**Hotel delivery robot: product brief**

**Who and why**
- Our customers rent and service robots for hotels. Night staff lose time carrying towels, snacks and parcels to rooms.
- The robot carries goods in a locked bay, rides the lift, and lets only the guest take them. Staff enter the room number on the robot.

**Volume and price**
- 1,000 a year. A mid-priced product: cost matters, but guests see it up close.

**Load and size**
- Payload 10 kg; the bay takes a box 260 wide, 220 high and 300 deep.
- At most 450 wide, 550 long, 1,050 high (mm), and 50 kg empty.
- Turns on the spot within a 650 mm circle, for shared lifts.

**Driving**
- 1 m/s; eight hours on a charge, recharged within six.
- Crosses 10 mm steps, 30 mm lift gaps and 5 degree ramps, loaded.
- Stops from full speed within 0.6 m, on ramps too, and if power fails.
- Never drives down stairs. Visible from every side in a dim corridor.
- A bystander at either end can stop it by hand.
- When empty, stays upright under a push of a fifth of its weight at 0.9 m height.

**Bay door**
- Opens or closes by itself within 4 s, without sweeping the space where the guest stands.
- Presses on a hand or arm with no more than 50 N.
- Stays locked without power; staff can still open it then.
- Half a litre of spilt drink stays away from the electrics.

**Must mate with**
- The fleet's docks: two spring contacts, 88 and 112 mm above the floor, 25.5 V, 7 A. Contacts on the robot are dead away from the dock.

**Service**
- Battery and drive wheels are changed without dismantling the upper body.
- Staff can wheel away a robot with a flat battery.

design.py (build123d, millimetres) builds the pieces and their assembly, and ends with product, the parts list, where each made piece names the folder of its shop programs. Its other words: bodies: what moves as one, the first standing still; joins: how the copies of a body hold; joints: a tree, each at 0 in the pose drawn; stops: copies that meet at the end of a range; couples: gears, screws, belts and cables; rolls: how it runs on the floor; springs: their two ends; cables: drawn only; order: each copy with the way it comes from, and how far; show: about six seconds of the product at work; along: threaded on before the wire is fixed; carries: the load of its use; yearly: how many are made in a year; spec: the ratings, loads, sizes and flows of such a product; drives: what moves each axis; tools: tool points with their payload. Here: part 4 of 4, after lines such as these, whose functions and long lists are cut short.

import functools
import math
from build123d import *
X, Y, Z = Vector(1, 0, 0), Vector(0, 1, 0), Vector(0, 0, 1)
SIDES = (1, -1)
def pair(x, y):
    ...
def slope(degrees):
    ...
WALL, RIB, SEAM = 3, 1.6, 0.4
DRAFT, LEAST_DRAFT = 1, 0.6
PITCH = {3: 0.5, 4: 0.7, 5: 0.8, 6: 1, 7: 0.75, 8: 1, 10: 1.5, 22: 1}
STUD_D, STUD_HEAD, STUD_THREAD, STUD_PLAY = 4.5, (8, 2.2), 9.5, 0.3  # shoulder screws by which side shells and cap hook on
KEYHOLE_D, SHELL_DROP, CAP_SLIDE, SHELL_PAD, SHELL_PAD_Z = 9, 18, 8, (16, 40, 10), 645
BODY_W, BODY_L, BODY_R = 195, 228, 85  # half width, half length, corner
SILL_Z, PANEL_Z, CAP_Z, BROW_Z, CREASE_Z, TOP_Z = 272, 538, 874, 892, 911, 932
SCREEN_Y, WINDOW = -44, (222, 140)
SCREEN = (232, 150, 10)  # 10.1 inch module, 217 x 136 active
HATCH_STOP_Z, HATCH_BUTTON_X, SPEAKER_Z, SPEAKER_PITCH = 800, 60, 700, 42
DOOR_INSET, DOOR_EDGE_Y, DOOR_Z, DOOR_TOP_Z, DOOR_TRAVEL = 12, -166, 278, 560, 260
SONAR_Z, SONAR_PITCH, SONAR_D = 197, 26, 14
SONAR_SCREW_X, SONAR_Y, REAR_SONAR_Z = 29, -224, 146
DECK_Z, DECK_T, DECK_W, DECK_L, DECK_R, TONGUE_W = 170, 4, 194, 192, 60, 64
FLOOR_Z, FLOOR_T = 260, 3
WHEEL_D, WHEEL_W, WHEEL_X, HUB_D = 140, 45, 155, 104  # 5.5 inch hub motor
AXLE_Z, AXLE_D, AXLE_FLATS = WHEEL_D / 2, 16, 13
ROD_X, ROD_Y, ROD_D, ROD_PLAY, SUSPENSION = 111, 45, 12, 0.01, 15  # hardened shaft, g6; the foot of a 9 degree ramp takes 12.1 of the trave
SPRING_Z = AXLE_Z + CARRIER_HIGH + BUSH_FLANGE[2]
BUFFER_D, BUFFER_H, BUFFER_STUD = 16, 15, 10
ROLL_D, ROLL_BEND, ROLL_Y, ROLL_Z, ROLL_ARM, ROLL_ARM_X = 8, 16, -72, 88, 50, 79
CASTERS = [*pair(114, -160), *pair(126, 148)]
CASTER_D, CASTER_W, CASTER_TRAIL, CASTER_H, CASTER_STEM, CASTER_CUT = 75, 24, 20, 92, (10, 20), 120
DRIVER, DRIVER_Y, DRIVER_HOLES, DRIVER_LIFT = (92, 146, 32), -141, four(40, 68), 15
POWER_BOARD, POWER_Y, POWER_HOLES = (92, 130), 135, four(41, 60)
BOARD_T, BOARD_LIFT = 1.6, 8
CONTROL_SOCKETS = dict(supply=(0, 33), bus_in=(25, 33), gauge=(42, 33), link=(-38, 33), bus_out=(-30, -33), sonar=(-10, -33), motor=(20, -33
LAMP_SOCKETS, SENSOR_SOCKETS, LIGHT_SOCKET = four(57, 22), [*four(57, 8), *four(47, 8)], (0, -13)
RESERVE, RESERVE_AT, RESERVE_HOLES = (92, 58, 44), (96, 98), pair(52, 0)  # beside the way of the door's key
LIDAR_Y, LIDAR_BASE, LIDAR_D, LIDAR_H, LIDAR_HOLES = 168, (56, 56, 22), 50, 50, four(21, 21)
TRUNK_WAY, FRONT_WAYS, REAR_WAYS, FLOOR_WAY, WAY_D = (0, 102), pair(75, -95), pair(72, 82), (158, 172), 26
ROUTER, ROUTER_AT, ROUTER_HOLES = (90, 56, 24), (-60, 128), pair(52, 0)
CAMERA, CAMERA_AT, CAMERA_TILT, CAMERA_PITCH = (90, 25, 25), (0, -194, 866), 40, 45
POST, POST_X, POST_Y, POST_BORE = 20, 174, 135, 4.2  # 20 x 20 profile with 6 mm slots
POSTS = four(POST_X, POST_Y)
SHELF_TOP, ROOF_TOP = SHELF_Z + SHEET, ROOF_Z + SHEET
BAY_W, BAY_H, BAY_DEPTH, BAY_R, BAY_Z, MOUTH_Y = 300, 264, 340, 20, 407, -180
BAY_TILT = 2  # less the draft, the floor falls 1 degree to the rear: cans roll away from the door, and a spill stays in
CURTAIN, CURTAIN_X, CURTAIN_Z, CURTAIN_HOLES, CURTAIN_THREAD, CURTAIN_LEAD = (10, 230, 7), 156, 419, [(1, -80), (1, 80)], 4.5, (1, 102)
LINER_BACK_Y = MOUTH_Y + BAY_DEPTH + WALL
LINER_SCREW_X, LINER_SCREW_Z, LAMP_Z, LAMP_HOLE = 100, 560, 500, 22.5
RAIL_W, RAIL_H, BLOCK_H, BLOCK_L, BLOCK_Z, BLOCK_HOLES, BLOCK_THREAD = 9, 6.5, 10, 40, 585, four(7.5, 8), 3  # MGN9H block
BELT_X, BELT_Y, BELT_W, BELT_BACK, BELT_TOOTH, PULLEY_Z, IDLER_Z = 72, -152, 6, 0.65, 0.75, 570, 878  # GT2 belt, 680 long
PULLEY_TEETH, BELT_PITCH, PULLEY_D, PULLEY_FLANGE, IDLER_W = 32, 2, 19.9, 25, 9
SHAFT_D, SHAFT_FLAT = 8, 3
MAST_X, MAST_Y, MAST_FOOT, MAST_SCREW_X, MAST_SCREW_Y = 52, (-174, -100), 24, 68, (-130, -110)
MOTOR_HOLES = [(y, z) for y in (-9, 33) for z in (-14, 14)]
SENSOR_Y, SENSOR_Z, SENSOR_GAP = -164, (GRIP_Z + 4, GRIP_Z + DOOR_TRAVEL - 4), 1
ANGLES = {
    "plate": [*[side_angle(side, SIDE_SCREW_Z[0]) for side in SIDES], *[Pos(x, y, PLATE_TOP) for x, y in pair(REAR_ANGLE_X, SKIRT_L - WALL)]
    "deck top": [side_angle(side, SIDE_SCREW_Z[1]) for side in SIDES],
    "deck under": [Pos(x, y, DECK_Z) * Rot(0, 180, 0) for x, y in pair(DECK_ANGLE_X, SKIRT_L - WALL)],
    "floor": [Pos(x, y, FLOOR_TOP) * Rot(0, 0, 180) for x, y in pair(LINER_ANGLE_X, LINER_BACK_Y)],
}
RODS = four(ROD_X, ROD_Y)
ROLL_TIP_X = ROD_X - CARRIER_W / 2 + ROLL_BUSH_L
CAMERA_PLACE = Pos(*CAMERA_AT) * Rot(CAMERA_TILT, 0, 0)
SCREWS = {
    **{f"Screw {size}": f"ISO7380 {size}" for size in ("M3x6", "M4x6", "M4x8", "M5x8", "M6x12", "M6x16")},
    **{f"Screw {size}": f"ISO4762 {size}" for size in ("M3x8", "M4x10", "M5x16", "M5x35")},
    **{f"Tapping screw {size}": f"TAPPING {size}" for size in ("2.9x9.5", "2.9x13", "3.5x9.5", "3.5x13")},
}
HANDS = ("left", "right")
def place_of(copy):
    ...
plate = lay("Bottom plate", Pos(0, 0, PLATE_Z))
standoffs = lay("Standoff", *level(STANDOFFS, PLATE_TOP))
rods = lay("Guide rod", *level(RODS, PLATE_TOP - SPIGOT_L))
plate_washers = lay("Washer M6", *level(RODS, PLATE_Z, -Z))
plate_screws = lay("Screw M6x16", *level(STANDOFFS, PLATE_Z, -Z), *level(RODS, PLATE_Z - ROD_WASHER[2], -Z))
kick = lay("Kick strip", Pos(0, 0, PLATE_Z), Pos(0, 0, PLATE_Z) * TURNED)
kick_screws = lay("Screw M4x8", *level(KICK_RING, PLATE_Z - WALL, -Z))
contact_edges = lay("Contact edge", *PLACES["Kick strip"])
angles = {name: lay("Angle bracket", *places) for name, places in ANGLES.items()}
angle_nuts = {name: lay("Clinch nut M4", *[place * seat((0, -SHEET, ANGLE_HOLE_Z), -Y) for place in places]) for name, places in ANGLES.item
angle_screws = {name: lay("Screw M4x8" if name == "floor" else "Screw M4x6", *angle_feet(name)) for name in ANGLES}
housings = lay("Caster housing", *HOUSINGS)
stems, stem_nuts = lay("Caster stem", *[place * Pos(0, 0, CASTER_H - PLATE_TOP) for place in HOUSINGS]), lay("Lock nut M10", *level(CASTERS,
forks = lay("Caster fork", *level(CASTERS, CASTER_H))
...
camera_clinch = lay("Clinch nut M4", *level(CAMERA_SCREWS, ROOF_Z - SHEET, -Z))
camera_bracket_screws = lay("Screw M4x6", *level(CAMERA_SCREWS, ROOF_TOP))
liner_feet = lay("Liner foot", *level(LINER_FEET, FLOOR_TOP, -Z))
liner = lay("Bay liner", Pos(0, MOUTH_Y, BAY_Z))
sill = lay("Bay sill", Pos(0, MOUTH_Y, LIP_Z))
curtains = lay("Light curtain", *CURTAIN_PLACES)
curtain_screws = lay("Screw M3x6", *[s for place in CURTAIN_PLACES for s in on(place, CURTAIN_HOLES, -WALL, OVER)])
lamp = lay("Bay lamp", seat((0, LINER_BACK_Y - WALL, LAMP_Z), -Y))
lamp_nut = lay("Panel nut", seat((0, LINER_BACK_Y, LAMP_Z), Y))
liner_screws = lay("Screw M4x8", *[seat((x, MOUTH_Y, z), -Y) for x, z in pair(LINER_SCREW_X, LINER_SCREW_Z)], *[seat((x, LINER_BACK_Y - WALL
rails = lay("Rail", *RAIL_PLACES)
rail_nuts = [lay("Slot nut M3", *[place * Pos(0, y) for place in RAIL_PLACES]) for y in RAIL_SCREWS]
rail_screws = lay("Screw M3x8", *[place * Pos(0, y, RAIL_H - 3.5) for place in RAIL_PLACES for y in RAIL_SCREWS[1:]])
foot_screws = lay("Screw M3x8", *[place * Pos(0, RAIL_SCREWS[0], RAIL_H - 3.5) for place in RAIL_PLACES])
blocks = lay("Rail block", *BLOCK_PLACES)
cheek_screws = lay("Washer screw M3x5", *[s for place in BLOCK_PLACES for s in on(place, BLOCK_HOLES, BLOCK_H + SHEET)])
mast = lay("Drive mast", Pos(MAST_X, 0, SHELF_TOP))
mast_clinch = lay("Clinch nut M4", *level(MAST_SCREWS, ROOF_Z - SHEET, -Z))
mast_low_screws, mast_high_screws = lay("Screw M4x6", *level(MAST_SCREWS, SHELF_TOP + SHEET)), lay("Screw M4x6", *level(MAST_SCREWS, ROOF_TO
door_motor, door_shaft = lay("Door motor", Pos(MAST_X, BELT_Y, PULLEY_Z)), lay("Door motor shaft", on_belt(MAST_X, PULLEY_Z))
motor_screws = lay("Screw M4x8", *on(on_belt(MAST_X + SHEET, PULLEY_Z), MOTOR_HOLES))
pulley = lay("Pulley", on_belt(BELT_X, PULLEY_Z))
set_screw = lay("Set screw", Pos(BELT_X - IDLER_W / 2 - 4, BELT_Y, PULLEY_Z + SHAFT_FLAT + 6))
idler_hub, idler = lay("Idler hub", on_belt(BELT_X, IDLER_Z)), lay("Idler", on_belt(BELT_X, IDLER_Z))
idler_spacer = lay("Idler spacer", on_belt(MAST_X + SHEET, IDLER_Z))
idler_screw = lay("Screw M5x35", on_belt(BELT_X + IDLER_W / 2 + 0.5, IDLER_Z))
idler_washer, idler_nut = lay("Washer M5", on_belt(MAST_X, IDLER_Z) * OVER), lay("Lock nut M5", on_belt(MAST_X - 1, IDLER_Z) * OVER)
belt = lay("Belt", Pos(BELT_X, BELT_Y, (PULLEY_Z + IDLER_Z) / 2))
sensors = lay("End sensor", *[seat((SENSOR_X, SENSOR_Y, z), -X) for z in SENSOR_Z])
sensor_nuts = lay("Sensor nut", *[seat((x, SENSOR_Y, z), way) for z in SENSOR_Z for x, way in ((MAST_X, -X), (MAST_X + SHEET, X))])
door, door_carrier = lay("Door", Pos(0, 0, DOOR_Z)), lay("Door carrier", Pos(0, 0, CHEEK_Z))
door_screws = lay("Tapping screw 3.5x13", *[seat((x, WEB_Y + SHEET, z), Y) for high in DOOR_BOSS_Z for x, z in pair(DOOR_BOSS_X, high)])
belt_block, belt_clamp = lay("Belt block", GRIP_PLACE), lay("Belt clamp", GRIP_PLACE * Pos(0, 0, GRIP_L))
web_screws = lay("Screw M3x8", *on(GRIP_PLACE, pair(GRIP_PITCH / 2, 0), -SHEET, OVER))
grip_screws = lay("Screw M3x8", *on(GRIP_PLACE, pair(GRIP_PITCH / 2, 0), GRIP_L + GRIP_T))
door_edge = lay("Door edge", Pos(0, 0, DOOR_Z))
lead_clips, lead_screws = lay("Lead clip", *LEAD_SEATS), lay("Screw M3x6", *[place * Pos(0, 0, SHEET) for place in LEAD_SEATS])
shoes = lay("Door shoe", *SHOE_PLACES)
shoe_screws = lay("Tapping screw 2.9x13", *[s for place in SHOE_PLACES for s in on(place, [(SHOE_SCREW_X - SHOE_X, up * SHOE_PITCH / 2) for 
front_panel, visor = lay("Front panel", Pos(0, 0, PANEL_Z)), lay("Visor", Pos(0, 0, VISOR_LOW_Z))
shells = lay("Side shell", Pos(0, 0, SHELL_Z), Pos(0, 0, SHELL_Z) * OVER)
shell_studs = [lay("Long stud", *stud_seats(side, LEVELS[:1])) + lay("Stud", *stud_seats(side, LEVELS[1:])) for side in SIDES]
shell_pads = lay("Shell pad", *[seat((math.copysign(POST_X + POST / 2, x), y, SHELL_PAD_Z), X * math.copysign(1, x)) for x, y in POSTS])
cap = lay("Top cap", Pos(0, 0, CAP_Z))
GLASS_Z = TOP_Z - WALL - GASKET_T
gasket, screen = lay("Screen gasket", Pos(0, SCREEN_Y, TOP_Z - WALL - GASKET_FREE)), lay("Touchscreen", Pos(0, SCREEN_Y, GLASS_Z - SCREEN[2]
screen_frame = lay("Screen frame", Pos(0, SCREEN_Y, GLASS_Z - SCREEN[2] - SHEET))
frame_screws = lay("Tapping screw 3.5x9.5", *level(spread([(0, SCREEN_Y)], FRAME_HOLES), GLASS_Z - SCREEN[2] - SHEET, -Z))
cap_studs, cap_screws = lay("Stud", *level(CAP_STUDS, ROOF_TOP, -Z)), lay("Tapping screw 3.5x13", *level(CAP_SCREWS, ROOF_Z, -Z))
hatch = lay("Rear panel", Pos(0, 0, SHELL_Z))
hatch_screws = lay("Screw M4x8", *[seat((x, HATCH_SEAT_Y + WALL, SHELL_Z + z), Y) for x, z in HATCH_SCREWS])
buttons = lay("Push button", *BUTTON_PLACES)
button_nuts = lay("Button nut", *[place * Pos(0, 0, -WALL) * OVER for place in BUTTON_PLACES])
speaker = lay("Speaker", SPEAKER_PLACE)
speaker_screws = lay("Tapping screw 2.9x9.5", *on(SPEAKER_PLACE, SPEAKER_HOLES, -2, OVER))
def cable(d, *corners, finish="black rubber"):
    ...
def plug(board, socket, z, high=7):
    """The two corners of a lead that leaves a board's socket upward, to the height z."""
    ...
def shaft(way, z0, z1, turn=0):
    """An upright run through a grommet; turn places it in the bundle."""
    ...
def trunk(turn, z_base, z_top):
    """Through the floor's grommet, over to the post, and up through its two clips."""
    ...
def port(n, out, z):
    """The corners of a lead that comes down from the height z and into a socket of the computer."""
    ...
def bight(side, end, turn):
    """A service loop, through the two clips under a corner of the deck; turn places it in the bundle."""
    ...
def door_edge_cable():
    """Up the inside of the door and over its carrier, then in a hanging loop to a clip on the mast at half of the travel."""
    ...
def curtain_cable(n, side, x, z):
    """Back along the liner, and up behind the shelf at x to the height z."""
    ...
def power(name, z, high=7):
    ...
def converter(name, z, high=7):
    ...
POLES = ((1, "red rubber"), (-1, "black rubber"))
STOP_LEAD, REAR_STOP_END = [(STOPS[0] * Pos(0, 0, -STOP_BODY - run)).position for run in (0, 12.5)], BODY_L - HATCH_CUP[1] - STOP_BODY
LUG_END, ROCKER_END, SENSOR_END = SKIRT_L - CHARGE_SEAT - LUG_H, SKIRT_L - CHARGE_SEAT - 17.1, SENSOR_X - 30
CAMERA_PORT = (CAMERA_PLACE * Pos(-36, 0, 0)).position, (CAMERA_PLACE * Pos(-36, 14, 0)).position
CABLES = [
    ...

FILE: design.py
    cable(4, *plug(base_control, CONTROL_SOCKETS["motor"], 210), (85, -45, 210), (85, 20, 202), *shaft(REAR_WAYS[0], 202, 140, 270), (92, 92, 140), *bight(1, 1, 30), (0, 186, REAR_SONAR_Z), (0, -SONAR_Y - 8, REAR_SONAR_Z), finish="grey rubber"),
    cable(4, *plug(base_control, CONTROL_SOCKETS["sonar"], 206), (-55, -122, 206), (-178, -122, 200), (-178, -156, 200), (-48, -156, 200), (-48, -202, SONAR_Z), (0, -202, SONAR_Z), (0, SONAR_Y + 8, SONAR_Z), finish="grey rubber"),
    cable(2.5, *plug(power_board, POWER_HOLES[-1], 120, 1.6), *shaft(REAR_WAYS[1], 120, 240, 0), (*POSTS[-1], 240), (*POSTS[-1], FLOOR_Z - 5), finish="green rubber"),  # bonds the upper frame
    # the trunk, from the base up the rear left post; the rear stop button's cable carries the front one and the reset and brake release buttons too
    cable(5, *power("hatch", 110), *shaft(TRUNK_WAY, 110, 235, 0), *trunk(0, 235, HATCH_STOP_Z), (40, 140, HATCH_STOP_Z), (0, 140, HATCH_STOP_Z), (0, REAR_STOP_END, HATCH_STOP_Z), finish="yellow rubber"),
    *[cable(3, (side * 6, REAR_STOP_END, HATCH_STOP_Z), (side * 6, 166, HATCH_STOP_Z), (side * HATCH_BUTTON_X, 166, HATCH_STOP_Z), (side * HATCH_BUTTON_X, BODY_L - 16, HATCH_STOP_Z), finish="yellow rubber") for side in SIDES],
    cable(4.5, *converter("door", 246), *trunk(240, 246, 604), *plug(door_control, CONTROL_SOCKETS["supply"], 604, 10)[::-1]),
    cable(4.5, *converter("computer", 241, 10), *trunk(180, 241, 611), *port(7, 36, 611)),
    cable(4, *plug(base_control, CONTROL_SOCKETS["bus_in"], 240), (80, 15, 240), (94, 88, 240), *trunk(300, 240, 596), (125, 50, 596), *plug(door_control, CONTROL_SOCKETS["bus_out"], 596)[::-1], finish="blue rubber"),
    cable(4, (0, LIDAR_BASE[1] / 2 - LIDAR_Y, 203), (0, -105, 203), (0, -60, 251), (10, 60, 251), (90, 146, 251), *trunk(120, 240, 620), *port(6, 30, 620)),
    cable(4, (0, LIDAR_Y - LIDAR_BASE[1] / 2, 185), (0, 118, 185), (0, 118, 236), (90, 160, 236), *trunk(60, 236, 628), (135, 175, 628), *port(5, 24, 628)),
    # above the shelf
    cable(4, *plug(door_control, CONTROL_SOCKETS["bus_in"], 590), *port(4, 36, 590), finish="blue rubber"),
    cable(4, *plug(door_control, CONTROL_SOCKETS["motor"], 604), (MAST_X - 18, BELT_Y + 103, 604), (MAST_X - 18, BELT_Y + 103, PULLEY_Z + 16)),
    *[cable(4, *plug(door_control, SENSOR_SOCKETS[n], z), (x, -90, z), (x, SENSOR_Y, z), (x, SENSOR_Y, high), (SENSOR_END, SENSOR_Y, high), finish="grey rubber")
      for n, z, x, high in ((1, 628, 14, SENSOR_Z[0]), (3, 636, 8, SENSOR_Z[1]))],
    cable(4, *plug(door_control, LAMP_SOCKETS[3], 582), (0, 100, 582), (0, 192, 582), (0, 192, LAMP_Z), (0, LINER_BACK_Y - WALL + 14, LAMP_Z), finish="red rubber"),
    curtain_cable(2, 1, 112, 652), curtain_cable(7, -1, 104, 644), door_edge_cable(),
    # the reserve's plus goes to the brake release button, and its minus joins the hatch's cable at the stop button
    *[cable(2.5, (RESERVE_AT[0] + 12 * sign, RESERVE_AT[1], SHELF_TOP + RESERVE[2]), (RESERVE_AT[0] + 12 * sign, RESERVE_AT[1], 760), (x, y - 22, z), (x, y, z), finish=colour)
      for (sign, colour), (x, y, z) in zip(POLES, ((HATCH_BUTTON_X, BODY_L - 16, HATCH_STOP_Z - 3), (0, REAR_STOP_END, HATCH_STOP_Z - 5)))],
    cable(4, *CAMERA_PORT, (-36, -140, CAMERA_PORT[1].Z), (-36, -140, 650), *port(0, 18, 650)),
    cable(5, (0, SCREEN_Y, GLASS_Z - SCREEN[2] - 9), (0, SCREEN_Y, 760), *port(1, 24, 700)),
    cable(4, (0, BODY_L - WALL - 31, SPEAKER_Z), (0, 150, SPEAKER_Z), *port(2, 18, SPEAKER_Z)),
    cable(4, (ROUTER_AT[0] + ROUTER[0] / 2, 118, 560), (8, 118, 560), (8, 118, 640), *port(3, 18, 640)),
]


# ---------------------------------------------------------------- the product


def made(material, finish):
    return {"material": material, "finish": finish}


def bought(name, grams, finish, material=None, threads=()):
    return {"bought": name, "grams": grams, "finish": finish, **({"material": material} if material else {}), **({"threads": list(threads)} if threads else {})}


def thread(d, start, end, male=False):
    return {"male": male, "d": d, "pitch": PITCH[d], "from": list(start), "to": list(end)}


def tapped(d, points, z, depth):
    return [thread(d, (x, y, z), (x, y, z + depth)) for x, y in points]


WHITE, STEEL, BLACK = "#f1efea paint", "zinc steel", "black plastic"
MADE = {
    **dict.fromkeys(("Base front", "Base rear"), made("PC-ABS V0", WHITE)),
    **dict.fromkeys(("Top cap", "Front panel", "Side shell", "Rear panel", "Door"), made("ABS", WHITE)),
    **dict.fromkeys(("Diffuser left", "Diffuser right"), made("PC", "#d8ecff plastic")),
    "Visor": made("PC", "#08080a plastic"),  # a black grade that passes the depth camera's infrared
    **dict.fromkeys(("Bay liner", "Bay sill"), made("ABS", "light grey plastic")),
    "Kick strip": made("PC-ABS", "#1c1c1e plastic"),
    "Charge block": made("PC-ABS V0", BLACK),
    **dict.fromkeys(("Bottom plate", "Deck", "Cargo floor"), made("mild steel S235", "black paint")),
    "Caster housing": made("aluminium A380", "aluminium"),
    "Axle clamp": made("mild steel S235", STEEL),
    **dict.fromkeys(("Angle bracket", "Lidar mount", "Battery strap", "Battery tray", "Door carrier", "Drive mast", "Camera bracket", "Screen frame"), made("steel DC01", STEEL)),
    **dict.fromkeys(("Shelf", "Top plate"), made("aluminium 5052-H32", "aluminium")),
    **dict.fromkeys(("Standoff", "Spacer", "Bump post", "Idler spacer"), made("free-cutting steel 11SMnPb30", STEEL)),
    "Guide rod": made("hardened shaft steel", "steel"),
    **dict.fromkeys(("Wheel carrier", "Belt block", "Belt clamp"), made("aluminium 6061-T6", "aluminium")),
    "Post": made("aluminium 6063-T6", "black anodised aluminium"),
    "Spring": made("spring steel", "blackened steel"),
    "Charge bar": made("brass C360", "nickel"),
    "Door shoe": made("acetal (POM)", BLACK),
    **dict.fromkeys(("Battery pad", "Screen gasket"), made("foam", "black foam")),
    **dict.fromkeys(("Power board", "Converter board", "Control board", "Light board"), made("FR4", "green plastic")),
    "Wheel hood": made("PC-ABS V0", BLACK),
    "Seam strip": made("PC-ABS V0", "#f1efea plastic"),
    "Roll bar": made("alloy steel 42CrMo4", "blackened steel"),
    "Bar fork": made("acetal (POM)", BLACK),
}
HUB_MOTOR = "5.5 inch hub servo motor 24 V 150 W, 5 N m, with spring-applied brake 5 N m (24 V 10 W), 1024-line encoder and sealed bearings"
CASTER = "swivel castor 75 mm with M10 x 20 stem, ball race, polyurethane tyre, 50 kg"
GEARMOTOR = "worm gear motor 12 V 12 W, 50:1, 95 rpm, self-locking, with Hall encoder and a key socket in its rear shaft"
RAIL, IDLER = "linear ball rail MGN9H, 320 long", "GT2 idler pulley, 32 teeth, with ball bearings"
BOUGHT = {
    "Hub motor stator": bought(HUB_MOTOR, 1700, "steel", "steel"),
    "Hub motor rotor": bought(HUB_MOTOR, 1150, "aluminium", "aluminium"),
    "Tyre": bought(HUB_MOTOR, 350, "black rubber", "rubber"),
    "Caster stem": bought(CASTER, 65, STEEL, "steel", [thread(10, (0, 0, 0), (0, 0, CASTER_STEM[1]), True)]),
    "Caster fork": bought(CASTER, 110, STEEL, "steel"),
    "Caster wheel": bought(CASTER, 100, "dark grey plastic"),
    "Bush": bought("flanged linear ball bearing LMH12LUU, 12 x 21 x 57, with wipers", 100, "steel", "steel"),
    "Bar bush": bought("flanged polymer plain bush 8 x 10 x 10, ISO 3547", 0.5, "grey plastic"),
    "Stop ring": bought("rubber stop ring for a 12 mm rod, 26 x 4", 2, "black rubber", "rubber"),
    "Buffer": bought("rubber buffer 16 x 15 with M6 stud", 8, "black rubber", None, [thread(6, (0, 0, 0), (0, 0, BUFFER_STUD), True)]),
    "Grommet": bought("rubber grommet for a 26 hole in 4 mm plate", 2, "black rubber", "rubber"),
    "Floor grommet": bought("rubber grommet for a 26 hole in 3 mm plate", 2, "black rubber", "rubber"),

    "Battery": bought("lithium-ion battery 6S 22.2 V 30 Ah with protection board, thermistor and CAN gauge", 3300, "#2458b8 plastic"),
    "Reserve battery": bought("primary battery pack 24 V 3 Ah of 16 lithium-iron AA cells, with fuse and blocking diode", 310, BLACK),
    "Regulator": bought("potted buck-boost converter, 9 to 36 V in, 24 V 1.5 A out", 110, "aluminium"),
    "Impact sensor": bought("impact sensor 12 V with adjustable threshold, NPN", 15, BLACK),
    "Wheel driver": bought("two-channel hub servo driver 24 V, 15 A a channel, CAN with 120 ohm termination", 430, "black anodised aluminium", "aluminium"),
    "Lidar": bought("planar lidar 5 V 2 W, 25 m", 150, BLACK, None, tapped(3, LIDAR_HOLES, 0, 7)),
    "Drop sensor": bought("infrared drop sensor 12 V with a narrow beam, NPN", 5, BLACK),
    "Sonar": bought("ultrasonic range sensor 5 V, two transducers", 12, BLACK),
    "Contact edge": bought("pressure-sensitive safety edge 7 x 6, self-adhesive, 8.2 kohm", 38, "black rubber", "rubber"),
    "Door edge": bought("pressure-sensitive safety edge 5 x 7, self-adhesive, 8.2 kohm, trips at 10 N", 18, "#f1efea rubber", "rubber"),
    "Light curtain": bought("slim infrared light curtain 12 V, 12 beams, NPN: sender or receiver strip", 28, BLACK, None, tapped(3, CURTAIN_HOLES, 0, CURTAIN_THREAD)),
    "Stop button": bought("emergency stop button 22 mm, latching, NC contact", 45, "#b01810 plastic", None, [thread(22, (0, 0, 0), (0, 0, -20), True)]),
    "Panel nut": bought("panel nut M22 x 1", 3, BLACK, None, [thread(22, (0, 0, 0), (0, 0, 5))]),
    "Main switch": {"bought": "SWITCH rocker"},
    "Push button": bought("panel push button 7 mm, momentary, 24 V 1 A", 4, "stainless steel", None, [thread(7, (0, 0, 0), (0, 0, -9), True)]),
    "Button nut": bought("panel nut M7 x 0.75", 1, "nickel", None, [thread(7, (0, 0, 0), (0, 0, 2))]),
    "Bay lamp": bought("panel light 22 mm, white, 12 V 0.5 W", 8, "white plastic", None, [thread(22, (0, 0, 0), (0, 0, -14), True)]),
    "Speaker": bought("loudspeaker 4 ohm 3 W, 52 mm", 70, BLACK),
    "Computer": bought("navigation and screen computer 12 V 15 W with fan, audio amplifier and CAN with 120 ohm termination", 650, "black anodised aluminium", "aluminium"),
    "Router": bought("Wi-Fi, 4G and lift radio module 12 V 3 W with aerials", 210, BLACK),
    "Depth camera": bought("depth camera 5 V 2 W, USB", 75, "dark grey plastic", None, [thread(3, (x, 0, 0), (x, -5, 0)) for x, _ in pair(CAMERA_PITCH / 2, 0)]),
    "Touchscreen": bought("10.1 inch touch display 12 V 5 W", 480, "#4c5590 plastic"),
    "Rail": bought(RAIL, 120, "steel", "steel"),
    "Rail block": bought(RAIL, 26, "steel", "steel", tapped(3, BLOCK_HOLES, BLOCK_H, -BLOCK_THREAD)),
    "Door motor": bought(GEARMOTOR, 340, "steel", None, [thread(4, (0, y, z), (-7, y, z)) for y, z in MOTOR_HOLES]),
    "Door motor shaft": bought(GEARMOTOR, 40, "steel", "steel"),
    "Pulley": bought("GT2 timing pulley, 32 teeth, 8 mm D bore", 11, "aluminium", "aluminium", [thread(4, (0, SHAFT_FLAT, -IDLER_W / 2 - 4), (0, 9, -IDLER_W / 2 - 4))]),
    "Idler": bought(IDLER, 6, "aluminium", "aluminium"),
    "Idler hub": bought(IDLER, 5, "steel", "steel"),
    "Belt": bought("GT2 timing belt 680 x 6", 7, "black rubber", "rubber"),
    "End sensor": bought("inductive proximity sensor M8, 2 mm on all metals, 12 V, NPN", 12, "nickel", None, [thread(8, (0, 0, 0), (0, 0, 30), True)]),
    "Sensor nut": {"bought": "ISO4035 M8x1"},
    "Door pad": {"bought": "FOOT 10x3"},
    "Liner foot": {"bought": "FOOT 20x6"},
    "Shell pad": bought("self-adhesive foam pad 16 x 40 x 10", 1, "black foam", "foam"),
    "Set screw": {"bought": "ISO4026 M4x6"},
    "Board post": bought("hexagon spacer M3 x 8, male and female", 1.5, "brass", "brass", [thread(3, (0, 0, 0), (0, 0, -5), True), thread(3, (0, 0, BOARD_LIFT), (0, 0, 2))]),
    "Driver post": bought("hexagon spacer M4 x 15, male and female", 5, "brass", "brass", [thread(4, (0, 0, 0), (0, 0, -6), True), thread(4, (0, 0, DRIVER_LIFT), (0, 0, DRIVER_LIFT - 8))]),
    "Clinch standoff": {"bought": "STANDOFF M3x10"},
    "Clinch nut M4": {"bought": "CLINCH M4"},
    **{name: bought(f"thread-forming shoulder screw for plastics 3.5 x 9.5, shoulder 4.5 x {neck}", 1.5, STEEL, "steel", [{"male": True, "d": 3.5, "pitch": -1.3, "from": [0, 0, 0], "to": [0, 0, -STUD_THREAD]}])
       for name, neck in (("Stud", 2.3), ("Long stud", 3.4))},
    "Lug": bought("ring terminal M4, bent, for 1.5 mm2", 1, "tin", "copper"),
    "Cable clip": bought("nylon P-clip for a 16 mm bundle", 2, BLACK),
    "Lead clip": bought("nylon P-clip for a 3 mm lead", 0.3, BLACK),
    **{f"Slot nut M{d}": bought(f"slot nut M{d} with spring ball, for a 6 mm slot", 3, STEEL, "steel", [thread(d, (0, 0, -0.5), (0, 0, -4.8))]) for d in (3, 4)},
    **{f"Lock nut M{d}": {"bought": f"ISO7040 M{d}"} for d in (5, 6, 10)},
    "Washer M5": {"bought": "ISO7089 M5"},
    "Washer M6": bought("thick washer DIN 7349 for M6, 17 x 3", 4.5, STEEL, "steel"),
    # The machine screws carry a nylon locking patch, which their standards' names don't say
    "Washer screw M3x5": bought("button head screw M3 x 5 with captive washer", 0.6, STEEL, "steel", [thread(3, (0, 0, 0), (0, 0, -4.5), True)]),
    **{name: {"bought": standard} for name, standard in SCREWS.items()},
}


def put(copies, way=None, travel=0):
    return {"put": list(copies), **({"from": list(way), "travel": travel} if way else {})}


def fit(copies, travel=20, way=1):
    """Steps for screws, nuts and the like, each of which comes along its own axis."""
    steps = {}
    for copy in copies:
        steps.setdefault(tuple(round(way * v, 5) + 0 for v in Plane(place_of(copy)).z_dir), []).append(copy)
    return [put(names, axis, travel) for axis, names in steps.items()]


def group(name, steps, way, travel):
    return [{"group": name, "steps": steps}, put(["@" + name], way, travel)]


def clinched(copies, nuts, way, travel=20):
    """Steps for sheet pieces, each of which has its nuts pressed in before it goes on."""
    return [step for copy, own in zip(copies, nuts) for step in group(f"{copy} with nuts", [put([copy]), *fit(own)], way, travel)]


def fit_angles(name, way=Z):
    return [*clinched(angles[name], [[copy] for copy in angle_nuts[name]], way), *fit(angle_screws[name])]


CORNERS = ("front left", "front right", "rear left", "rear right")
CLINCHED = [
    (shelf, shelf_clinch + door_control_posts), (roof, roof_clinch), (floor, floor_clinch), (mast, mast_clinch), (camera_bracket, camera_clinch),
    *[([copy], nuts) for copy, nuts in zip(straps, strap_nuts)],
    *[([copy], [own]) for name in ANGLES for copy, own in zip(angles[name], angle_nuts[name])],
]

ORDER = [
    put(plate), put(rods + standoffs, Z, 20), *fit(plate_washers), *fit(plate_screws), put(kick, -Z, 20), *fit(kick_screws),
    put(contact_edges[:1], -Y, 240), put(contact_edges[1:], Y, 240), *fit_angles("plate"), put(hoods, Z, 140), *fit(hood_screws),
    *[step for n, corner in enumerate(CORNERS) for step in group(f"{corner} caster unit", [put([housings[n]]), put([stems[n], forks[n], caster_wheels[n]], -Z, 80), *fit([stem_nuts[n]], 25)], Z, 100)], *fit(housing_screws),
    put(drops + driver_posts + power_posts, Z, 20), *fit(drop_screws), put(driver + power_board, Z, 20), *fit(driver_screws + power_screws),
    put(rings, Z, 145),
    # The floating bushings' screws get their torque once the slides are on the rods.
    *group("suspension", [
        put(roll_bar),
        *[step for n, side in enumerate(SIDES) for step in group(f"{HANDS[n]} slide", [put([carriers[n]]), *fit(bushes[n], 60), *fit(bush_screws[n]), *fit([bar_bushes[n]])], X * side, 20)],
    ], Z, 140),
    {"put": bar_forks, "path": [[0, -14, 0], [0, 0, 100]]}, *fit(fork_screws),
    put(springs, Z, 90),  # drawn as fitted; free, they stand 5 above the rods, and the deck's own weight closes them
    *group("deck unit", [
        put(deck), put(deck_grommets, Z, 10), put(spacers + rear_lidar + control_posts + converter_posts, Z, 20), put(bump_posts, -Z, 20),
        *fit(spacer_screws + bump_screws + rear_lidar_screws), put(bump_buffers, -Z, 20), *fit_angles("deck top"), *fit_angles("deck under", -Z),
        put(base_control + converter_board + regulator + impact_sensor, Z, 20), *fit(base_control_screws + converter_screws + regulator_screws + impact_screws), *fit(hangers), *fit(hanger_screws),
        *group("front lidar unit", [put(lidar_mount), put(front_lidar, Z, 20), *fit(front_lidar_screws)], Z, 30), *fit(mount_screws),
    ], Z, 100), *fit(deck_screws),
    # Hub motors and battery go in from below, and are changed the same way.
    *[step for n in range(2) for step in (put([stators[n], rotors[n], tyres[n]], -Z, 120), put([clamps[n]], -Z, 50), *fit(clamp_screws[n], 50))],
    *group("battery unit", [
        put(tray), put(battery, Z, 30),
        *[step for n in range(2) for step in group(f"strap {n + 1}", [put([straps[n]]), *fit(strap_nuts[n]), put([pads[n]], -Z, 115)], Z, 125)], *fit(strap_screws),
    ], -Z, 125), *fit(tray_screws),
    *group("cargo frame", [
        put(floor), *fit(floor_clinch), put(floor_grommet, Z, 10), put(posts + liner_feet, Z, 20), *fit(post_screws), *fit_angles("floor"),
    ], Z, 30), *fit(floor_screws),
    put(clip_nuts, Z, 530), put(shelf_nuts + tab_nuts[:2], Z, 360), put(tab_nuts[2:], Z, 70),
    *group("shelf unit", [
        put(shelf), *fit(shelf_clinch), put(door_control_posts, -Z, 15), put(door_pads + computer + router + reserve, Z, 20), *fit(shelf_unit_screws),
        put(door_control, Z, 20), *fit(door_control_screws),
    ], Z, 370), *fit(shelf_screws), *fit(clips), *fit(clip_screws),
    *[put(nuts, Z, 350) for nuts in rail_nuts], *[put([rails[n], blocks[n]], -X * side, 20) for n, side in enumerate(SIDES)], *fit(rail_screws, 12),
    *[{**step, "aside": {block: [0, 0, 40] for block in blocks}} for step in fit(foot_screws, 12)],
    *group("bay", [put(liner), put(sill + curtains, -Y, 20), *fit(curtain_screws + lamp + lamp_nut)], (0, -1, slope(BAY_TILT) - slope(DRAFT)), 380), *fit(liner_screws[:2]),
    {"put": liner_screws[2:], "path": [[0, -20, 0], [0, 0, 20], [0, -400, 0]]},  # in through the mouth, over the sill; they lie level with its top, so a long ball-ended key turns them
    *group("door unit", [
        put(door), put(door_edge, -Z, 20), put(shoes, Y, 20), *fit(shoe_screws), put(door_carrier, Y, 30), *fit(door_screws), put(belt_block + lead_clips[:1], Y, 20), *fit(web_screws + lead_screws[:1]),
    ], Z, 640),  # its shoes enter the posts' slots from above
    *fit(cheek_screws, 12),  # before the drive, which would stand in the driver's way
    {"group": "door drive", "steps": [
        put(mast), *fit(mast_clinch), *fit(lead_clips[1:]), *fit(lead_screws[1:]), put(door_motor + door_shaft, -X, 40), *fit(motor_screws), put(pulley, X, 25), *fit(set_screw, 10),
        put(sensors, -X, 15), *fit(sensor_nuts, 30), put(idler_spacer, X, 30), put(idler + idler_hub, X, 30), *fit(idler_screw, 40), *fit(idler_washer), *fit(idler_nut),
        {"put": belt, "in_place": "wound"},  # endless: it is slipped over both wheels, and tensioned at the idler's slot
    ]},
    {"put": ["@door drive"], "path": [[0, 14, 0], [0, 0, 370]]}, {"put": mast_low_screws, "path": [[0, 0, 80], [0, 400, 0]]}, put(belt_clamp, X, 30), *fit(grip_screws, 12),
    *group("top plate unit", [
        put(roof), *fit(roof_clinch), put(door_buffers, -Z, 20), *fit(buffer_nuts),
        *group("camera unit", [put(camera_bracket), *fit(camera_clinch), put(camera, -Plane(CAMERA_PLACE).y_dir, 20), *fit(camera_screws, 60)], -Z, 30), *fit(camera_bracket_screws),
    ], Z, 70), *fit(roof_screws + mast_high_screws),
    *group("rear cover", [
        put(base_rear), put(diffusers[1], -Y, 60), put(light_boards[1] + sonars[1:], -Y, 30), *fit(light_screws[1] + sonar_screws[1]), *fit(seam_strips, 20, -1),
        *group("charging face", [put(charge_block), put(bars + rocker, Y, 25), *fit(bar_screws), *fit(lugs), *fit(lug_screws)], -Y, 40), *fit(block_screws),
    ], Y, 270), *fit(rear_screws),
    *group("front cover", [
        put(base_front), put(diffusers[0], Y, 60), put(light_boards[0] + sonars[:1], Y, 30), *fit(light_screws[0] + sonar_screws[0]),
    ], -Y, 260), *fit(side_screws),
    *group("face", [put(front_panel), put(visor, -Y, 20)], -Y, 110), *fit(tab_screws),
    # The shells drop onto their studs against foam pads, the cap slides into its keyholes over them, and two screws behind the hatch lock all three.
    *fit(shell_pads),
    *[step for n, side in enumerate(SIDES) for step in (
        {"group": f"{HANDS[n]} side", "steps": [put([shells[n]]), *fit(shell_studs[n])]}, {"put": [f"@{HANDS[n]} side"], "path": [[0, 0, SHELL_DROP], [side * 90, 0, 0]]},
    )],
    {"group": "lid", "steps": [put(cap), put(gasket, -Z, 60), put(screen, -Z, 60), put(screen_frame, -Z, 60), *fit(frame_screws + cap_studs), *fit(stop_buttons[:1], 60), *fit(stop_nuts[:1], 45)]},
    {"put": ["@lid"], "path": [[0, CAP_SLIDE, 0], [0, 0, 50]]}, {"put": cap_screws, "path": [[0, 0, -70], [0, 60, 0]]},
    *group("service hatch", [
        put(hatch), *fit(stop_buttons[1:] + buttons, 60), *fit(stop_nuts[1:] + button_nuts, 45), put(speaker, -Y, 20), *fit(speaker_screws),
    ], Y, 70), *fit(hatch_screws),
]

LIFT = PULLEY_TEETH * BELT_PITCH / 360  # door travel for a degree of the pulley

product = {
    "name": "Hotel delivery robot",
    "yearly": 1000,
    "pieces": {**{name: {"folder": name.lower().replace(" ", "_"), **how} for name, how in MADE.items()}, **BOUGHT},
    "bodies": {
        "chassis": [],
        **{f"{hand} carrier": [carriers[n], stators[n], clamps[n], *clamp_screws[n], *bushes[n], *bush_screws[n], bar_bushes[n]] for n, hand in enumerate(HANDS)},
        **{f"{hand} wheel": [rotors[n], tyres[n]] for n, hand in enumerate(HANDS)},
        **{f"{corner} fork": [forks[n]] for n, corner in enumerate(CORNERS)},
        **{f"{corner} caster": [caster_wheels[n]] for n, corner in enumerate(CORNERS)},
        "door": door + door_edge + door_carrier + door_screws + shoes + shoe_screws + blocks + cheek_screws + belt_block + belt_clamp + web_screws + grip_screws + lead_clips[:1] + lead_screws[:1],
        "door pulley": door_shaft + pulley + set_screw,
        "door idler": idler,
    },
    "joins": [
        *[[copy, *piece, "press"] for piece, copies in CLINCHED for copy in copies],
        *[[copy, carrier, "press"] for copy, carrier in zip(bar_bushes, carriers)],
        *[[copy, *shelf, "glue"] for copy in door_pads],
        *[[copy, *floor, "glue"] for copy in liner_feet],
        *[[pad, seat, "glue"] for pad, seat in zip(pads + shell_pads, straps + posts)],
        *[[edge, seat, "glue"] for edge, seat in zip(contact_edges + door_edge, kick + door)],
        [*sill, *liner, "glue"], *[[copy, *base_rear, "glue"] for copy in seam_strips],
        *[[copy, *half, "glue"] for half, copies in zip((base_front, base_rear), diffusers) for copy in copies],
        [*visor, *front_panel, "glue"], [*gasket, *cap, "glue"], [*gasket, *screen, "glue"], [*rocker, *charge_block, "snap"],
    ],
    "joints": [
        *[{"name": f"{hand} suspension", "type": "slide", "on": "chassis", "moves": f"{hand} carrier", "at": [side * ROD_X, 0, AXLE_Z], "axis": [0, 0, 1], "range": [-SUSPENSION, SUSPENSION]} for hand, side in zip(HANDS, SIDES)],
        *[{"name": f"{hand} wheel", "type": "hinge", "on": f"{hand} carrier", "moves": f"{hand} wheel", "at": [side * WHEEL_X, 0, AXLE_Z], "axis": [1, 0, 0]} for hand, side in zip(HANDS, SIDES)],
        *[{"name": f"{corner} swivel", "type": "hinge", "on": "chassis", "moves": f"{corner} fork", "at": [x, y, CASTER_H - 9], "axis": [0, 0, 1]} for corner, (x, y) in zip(CORNERS, CASTERS)],
        *[{"name": f"{corner} caster", "type": "hinge", "on": f"{corner} fork", "moves": f"{corner} caster", "at": [x, y + CASTER_TRAIL, CASTER_D / 2], "axis": [1, 0, 0]} for corner, (x, y) in zip(CORNERS, CASTERS)],
        {"name": "door", "type": "slide", "on": "chassis", "moves": "door", "at": [0, -POST_Y, BLOCK_Z], "axis": [0, 0, 1], "range": [0, DOOR_TRAVEL]},
        {"name": "door pulley", "type": "hinge", "on": "chassis", "moves": "door pulley", "at": [BELT_X, BELT_Y, PULLEY_Z], "axis": [-1, 0, 0]},
        {"name": "door idler", "type": "hinge", "on": "chassis", "moves": "door idler", "at": [BELT_X, BELT_Y, IDLER_Z], "axis": [-1, 0, 0]},
    ],
    "stops": [
        *[{"joint": f"{hand} suspension", "at": SUSPENSION, "between": [carriers[n], bump_buffers[n]]} for n, hand in enumerate(HANDS)],
        *[{"joint": f"{hand} suspension", "at": -SUSPENSION, "between": [carriers[n], rings[n]]} for n, hand in enumerate(HANDS)],
        {"joint": "door", "at": 0, "between": [*door_carrier, door_pads[0]]},
        {"joint": "door", "at": DOOR_TRAVEL, "between": [*door_carrier, door_buffers[0]]},
    ],
    "couples": [
        {"follows": "door pulley", "drive": "door", "ratio": 1 / LIFT, "between": [*pulley, *belt_clamp], "belt": belt[0]},
        {"follows": "door idler", "drive": "door pulley", "between": [*idler, *pulley], "belt": belt[0]},
    ],
    "springs": [
        *[{"copy": copy, "from": [f"{HANDS[x < 0]} carrier", [x, y, SPRING_Z]], "to": ["chassis", [x, y, DECK_Z]]} for copy, (x, y) in zip(springs, RODS)],
        {"copy": roll_bar[0], **{end: [f"{hand} carrier", [side * ROLL_TIP_X, ROLL_Y + ROLL_ARM, ROLL_Z]] for end, hand, side in zip(("from", "to"), HANDS, SIDES)}},
    ],
    "rolls": {"along": [0, -1, 0], "wheels": [*[[f"{hand} wheel", tyres[n]] for n, hand in enumerate(HANDS)], *[[f"{corner} caster", caster_wheels[n]] for n, corner in enumerate(CORNERS)]]},
    "drives": [
        *[{"joint": f"{hand} wheel", "by": [stators[n], rotors[n]], "rated": 5, "peak": 9, "speed": 816, "brake": True} for n, hand in enumerate(HANDS)],
        # Closing is held to 40 N, the door's weight included, by the motor's measured current. Without power a key through the rear hatch winds the door up.
        {"joint": "door", "by": door_motor + door_shaft, "rated": 40, "peak": 55, "speed": 100, "brake": True},
    ],
    "tools": [{"on": liner[0], "at": [0, MOUTH_Y + BAY_DEPTH / 2, BAY_Z - BAY_H / 2 - 3], "payload_kg": 10}],
    "carries": [{"on": liner, "newtons": 100}],
    "cables": CABLES,
    "order": ORDER,
    "show": [
        {"light": True, "seconds": 0.2}, {"move": {"roll": 600}, "seconds": 1.3}, {"move": {"door": DOOR_TRAVEL}, "seconds": 2.6}, {"move": {"door": 0}, "seconds": 2.6},
        {"move": {"roll": 540, **{f"{corner} swivel": 180 for corner in CORNERS}}, "seconds": 0.6}, {"move": {"roll": 0}, "seconds": 1.2},
    ],
    "spec": {"grams": 45000, "size": [408, None, TOP_Z + 3.5], "volts": 22.2, "watts": 81, "run_hours": 8},
}
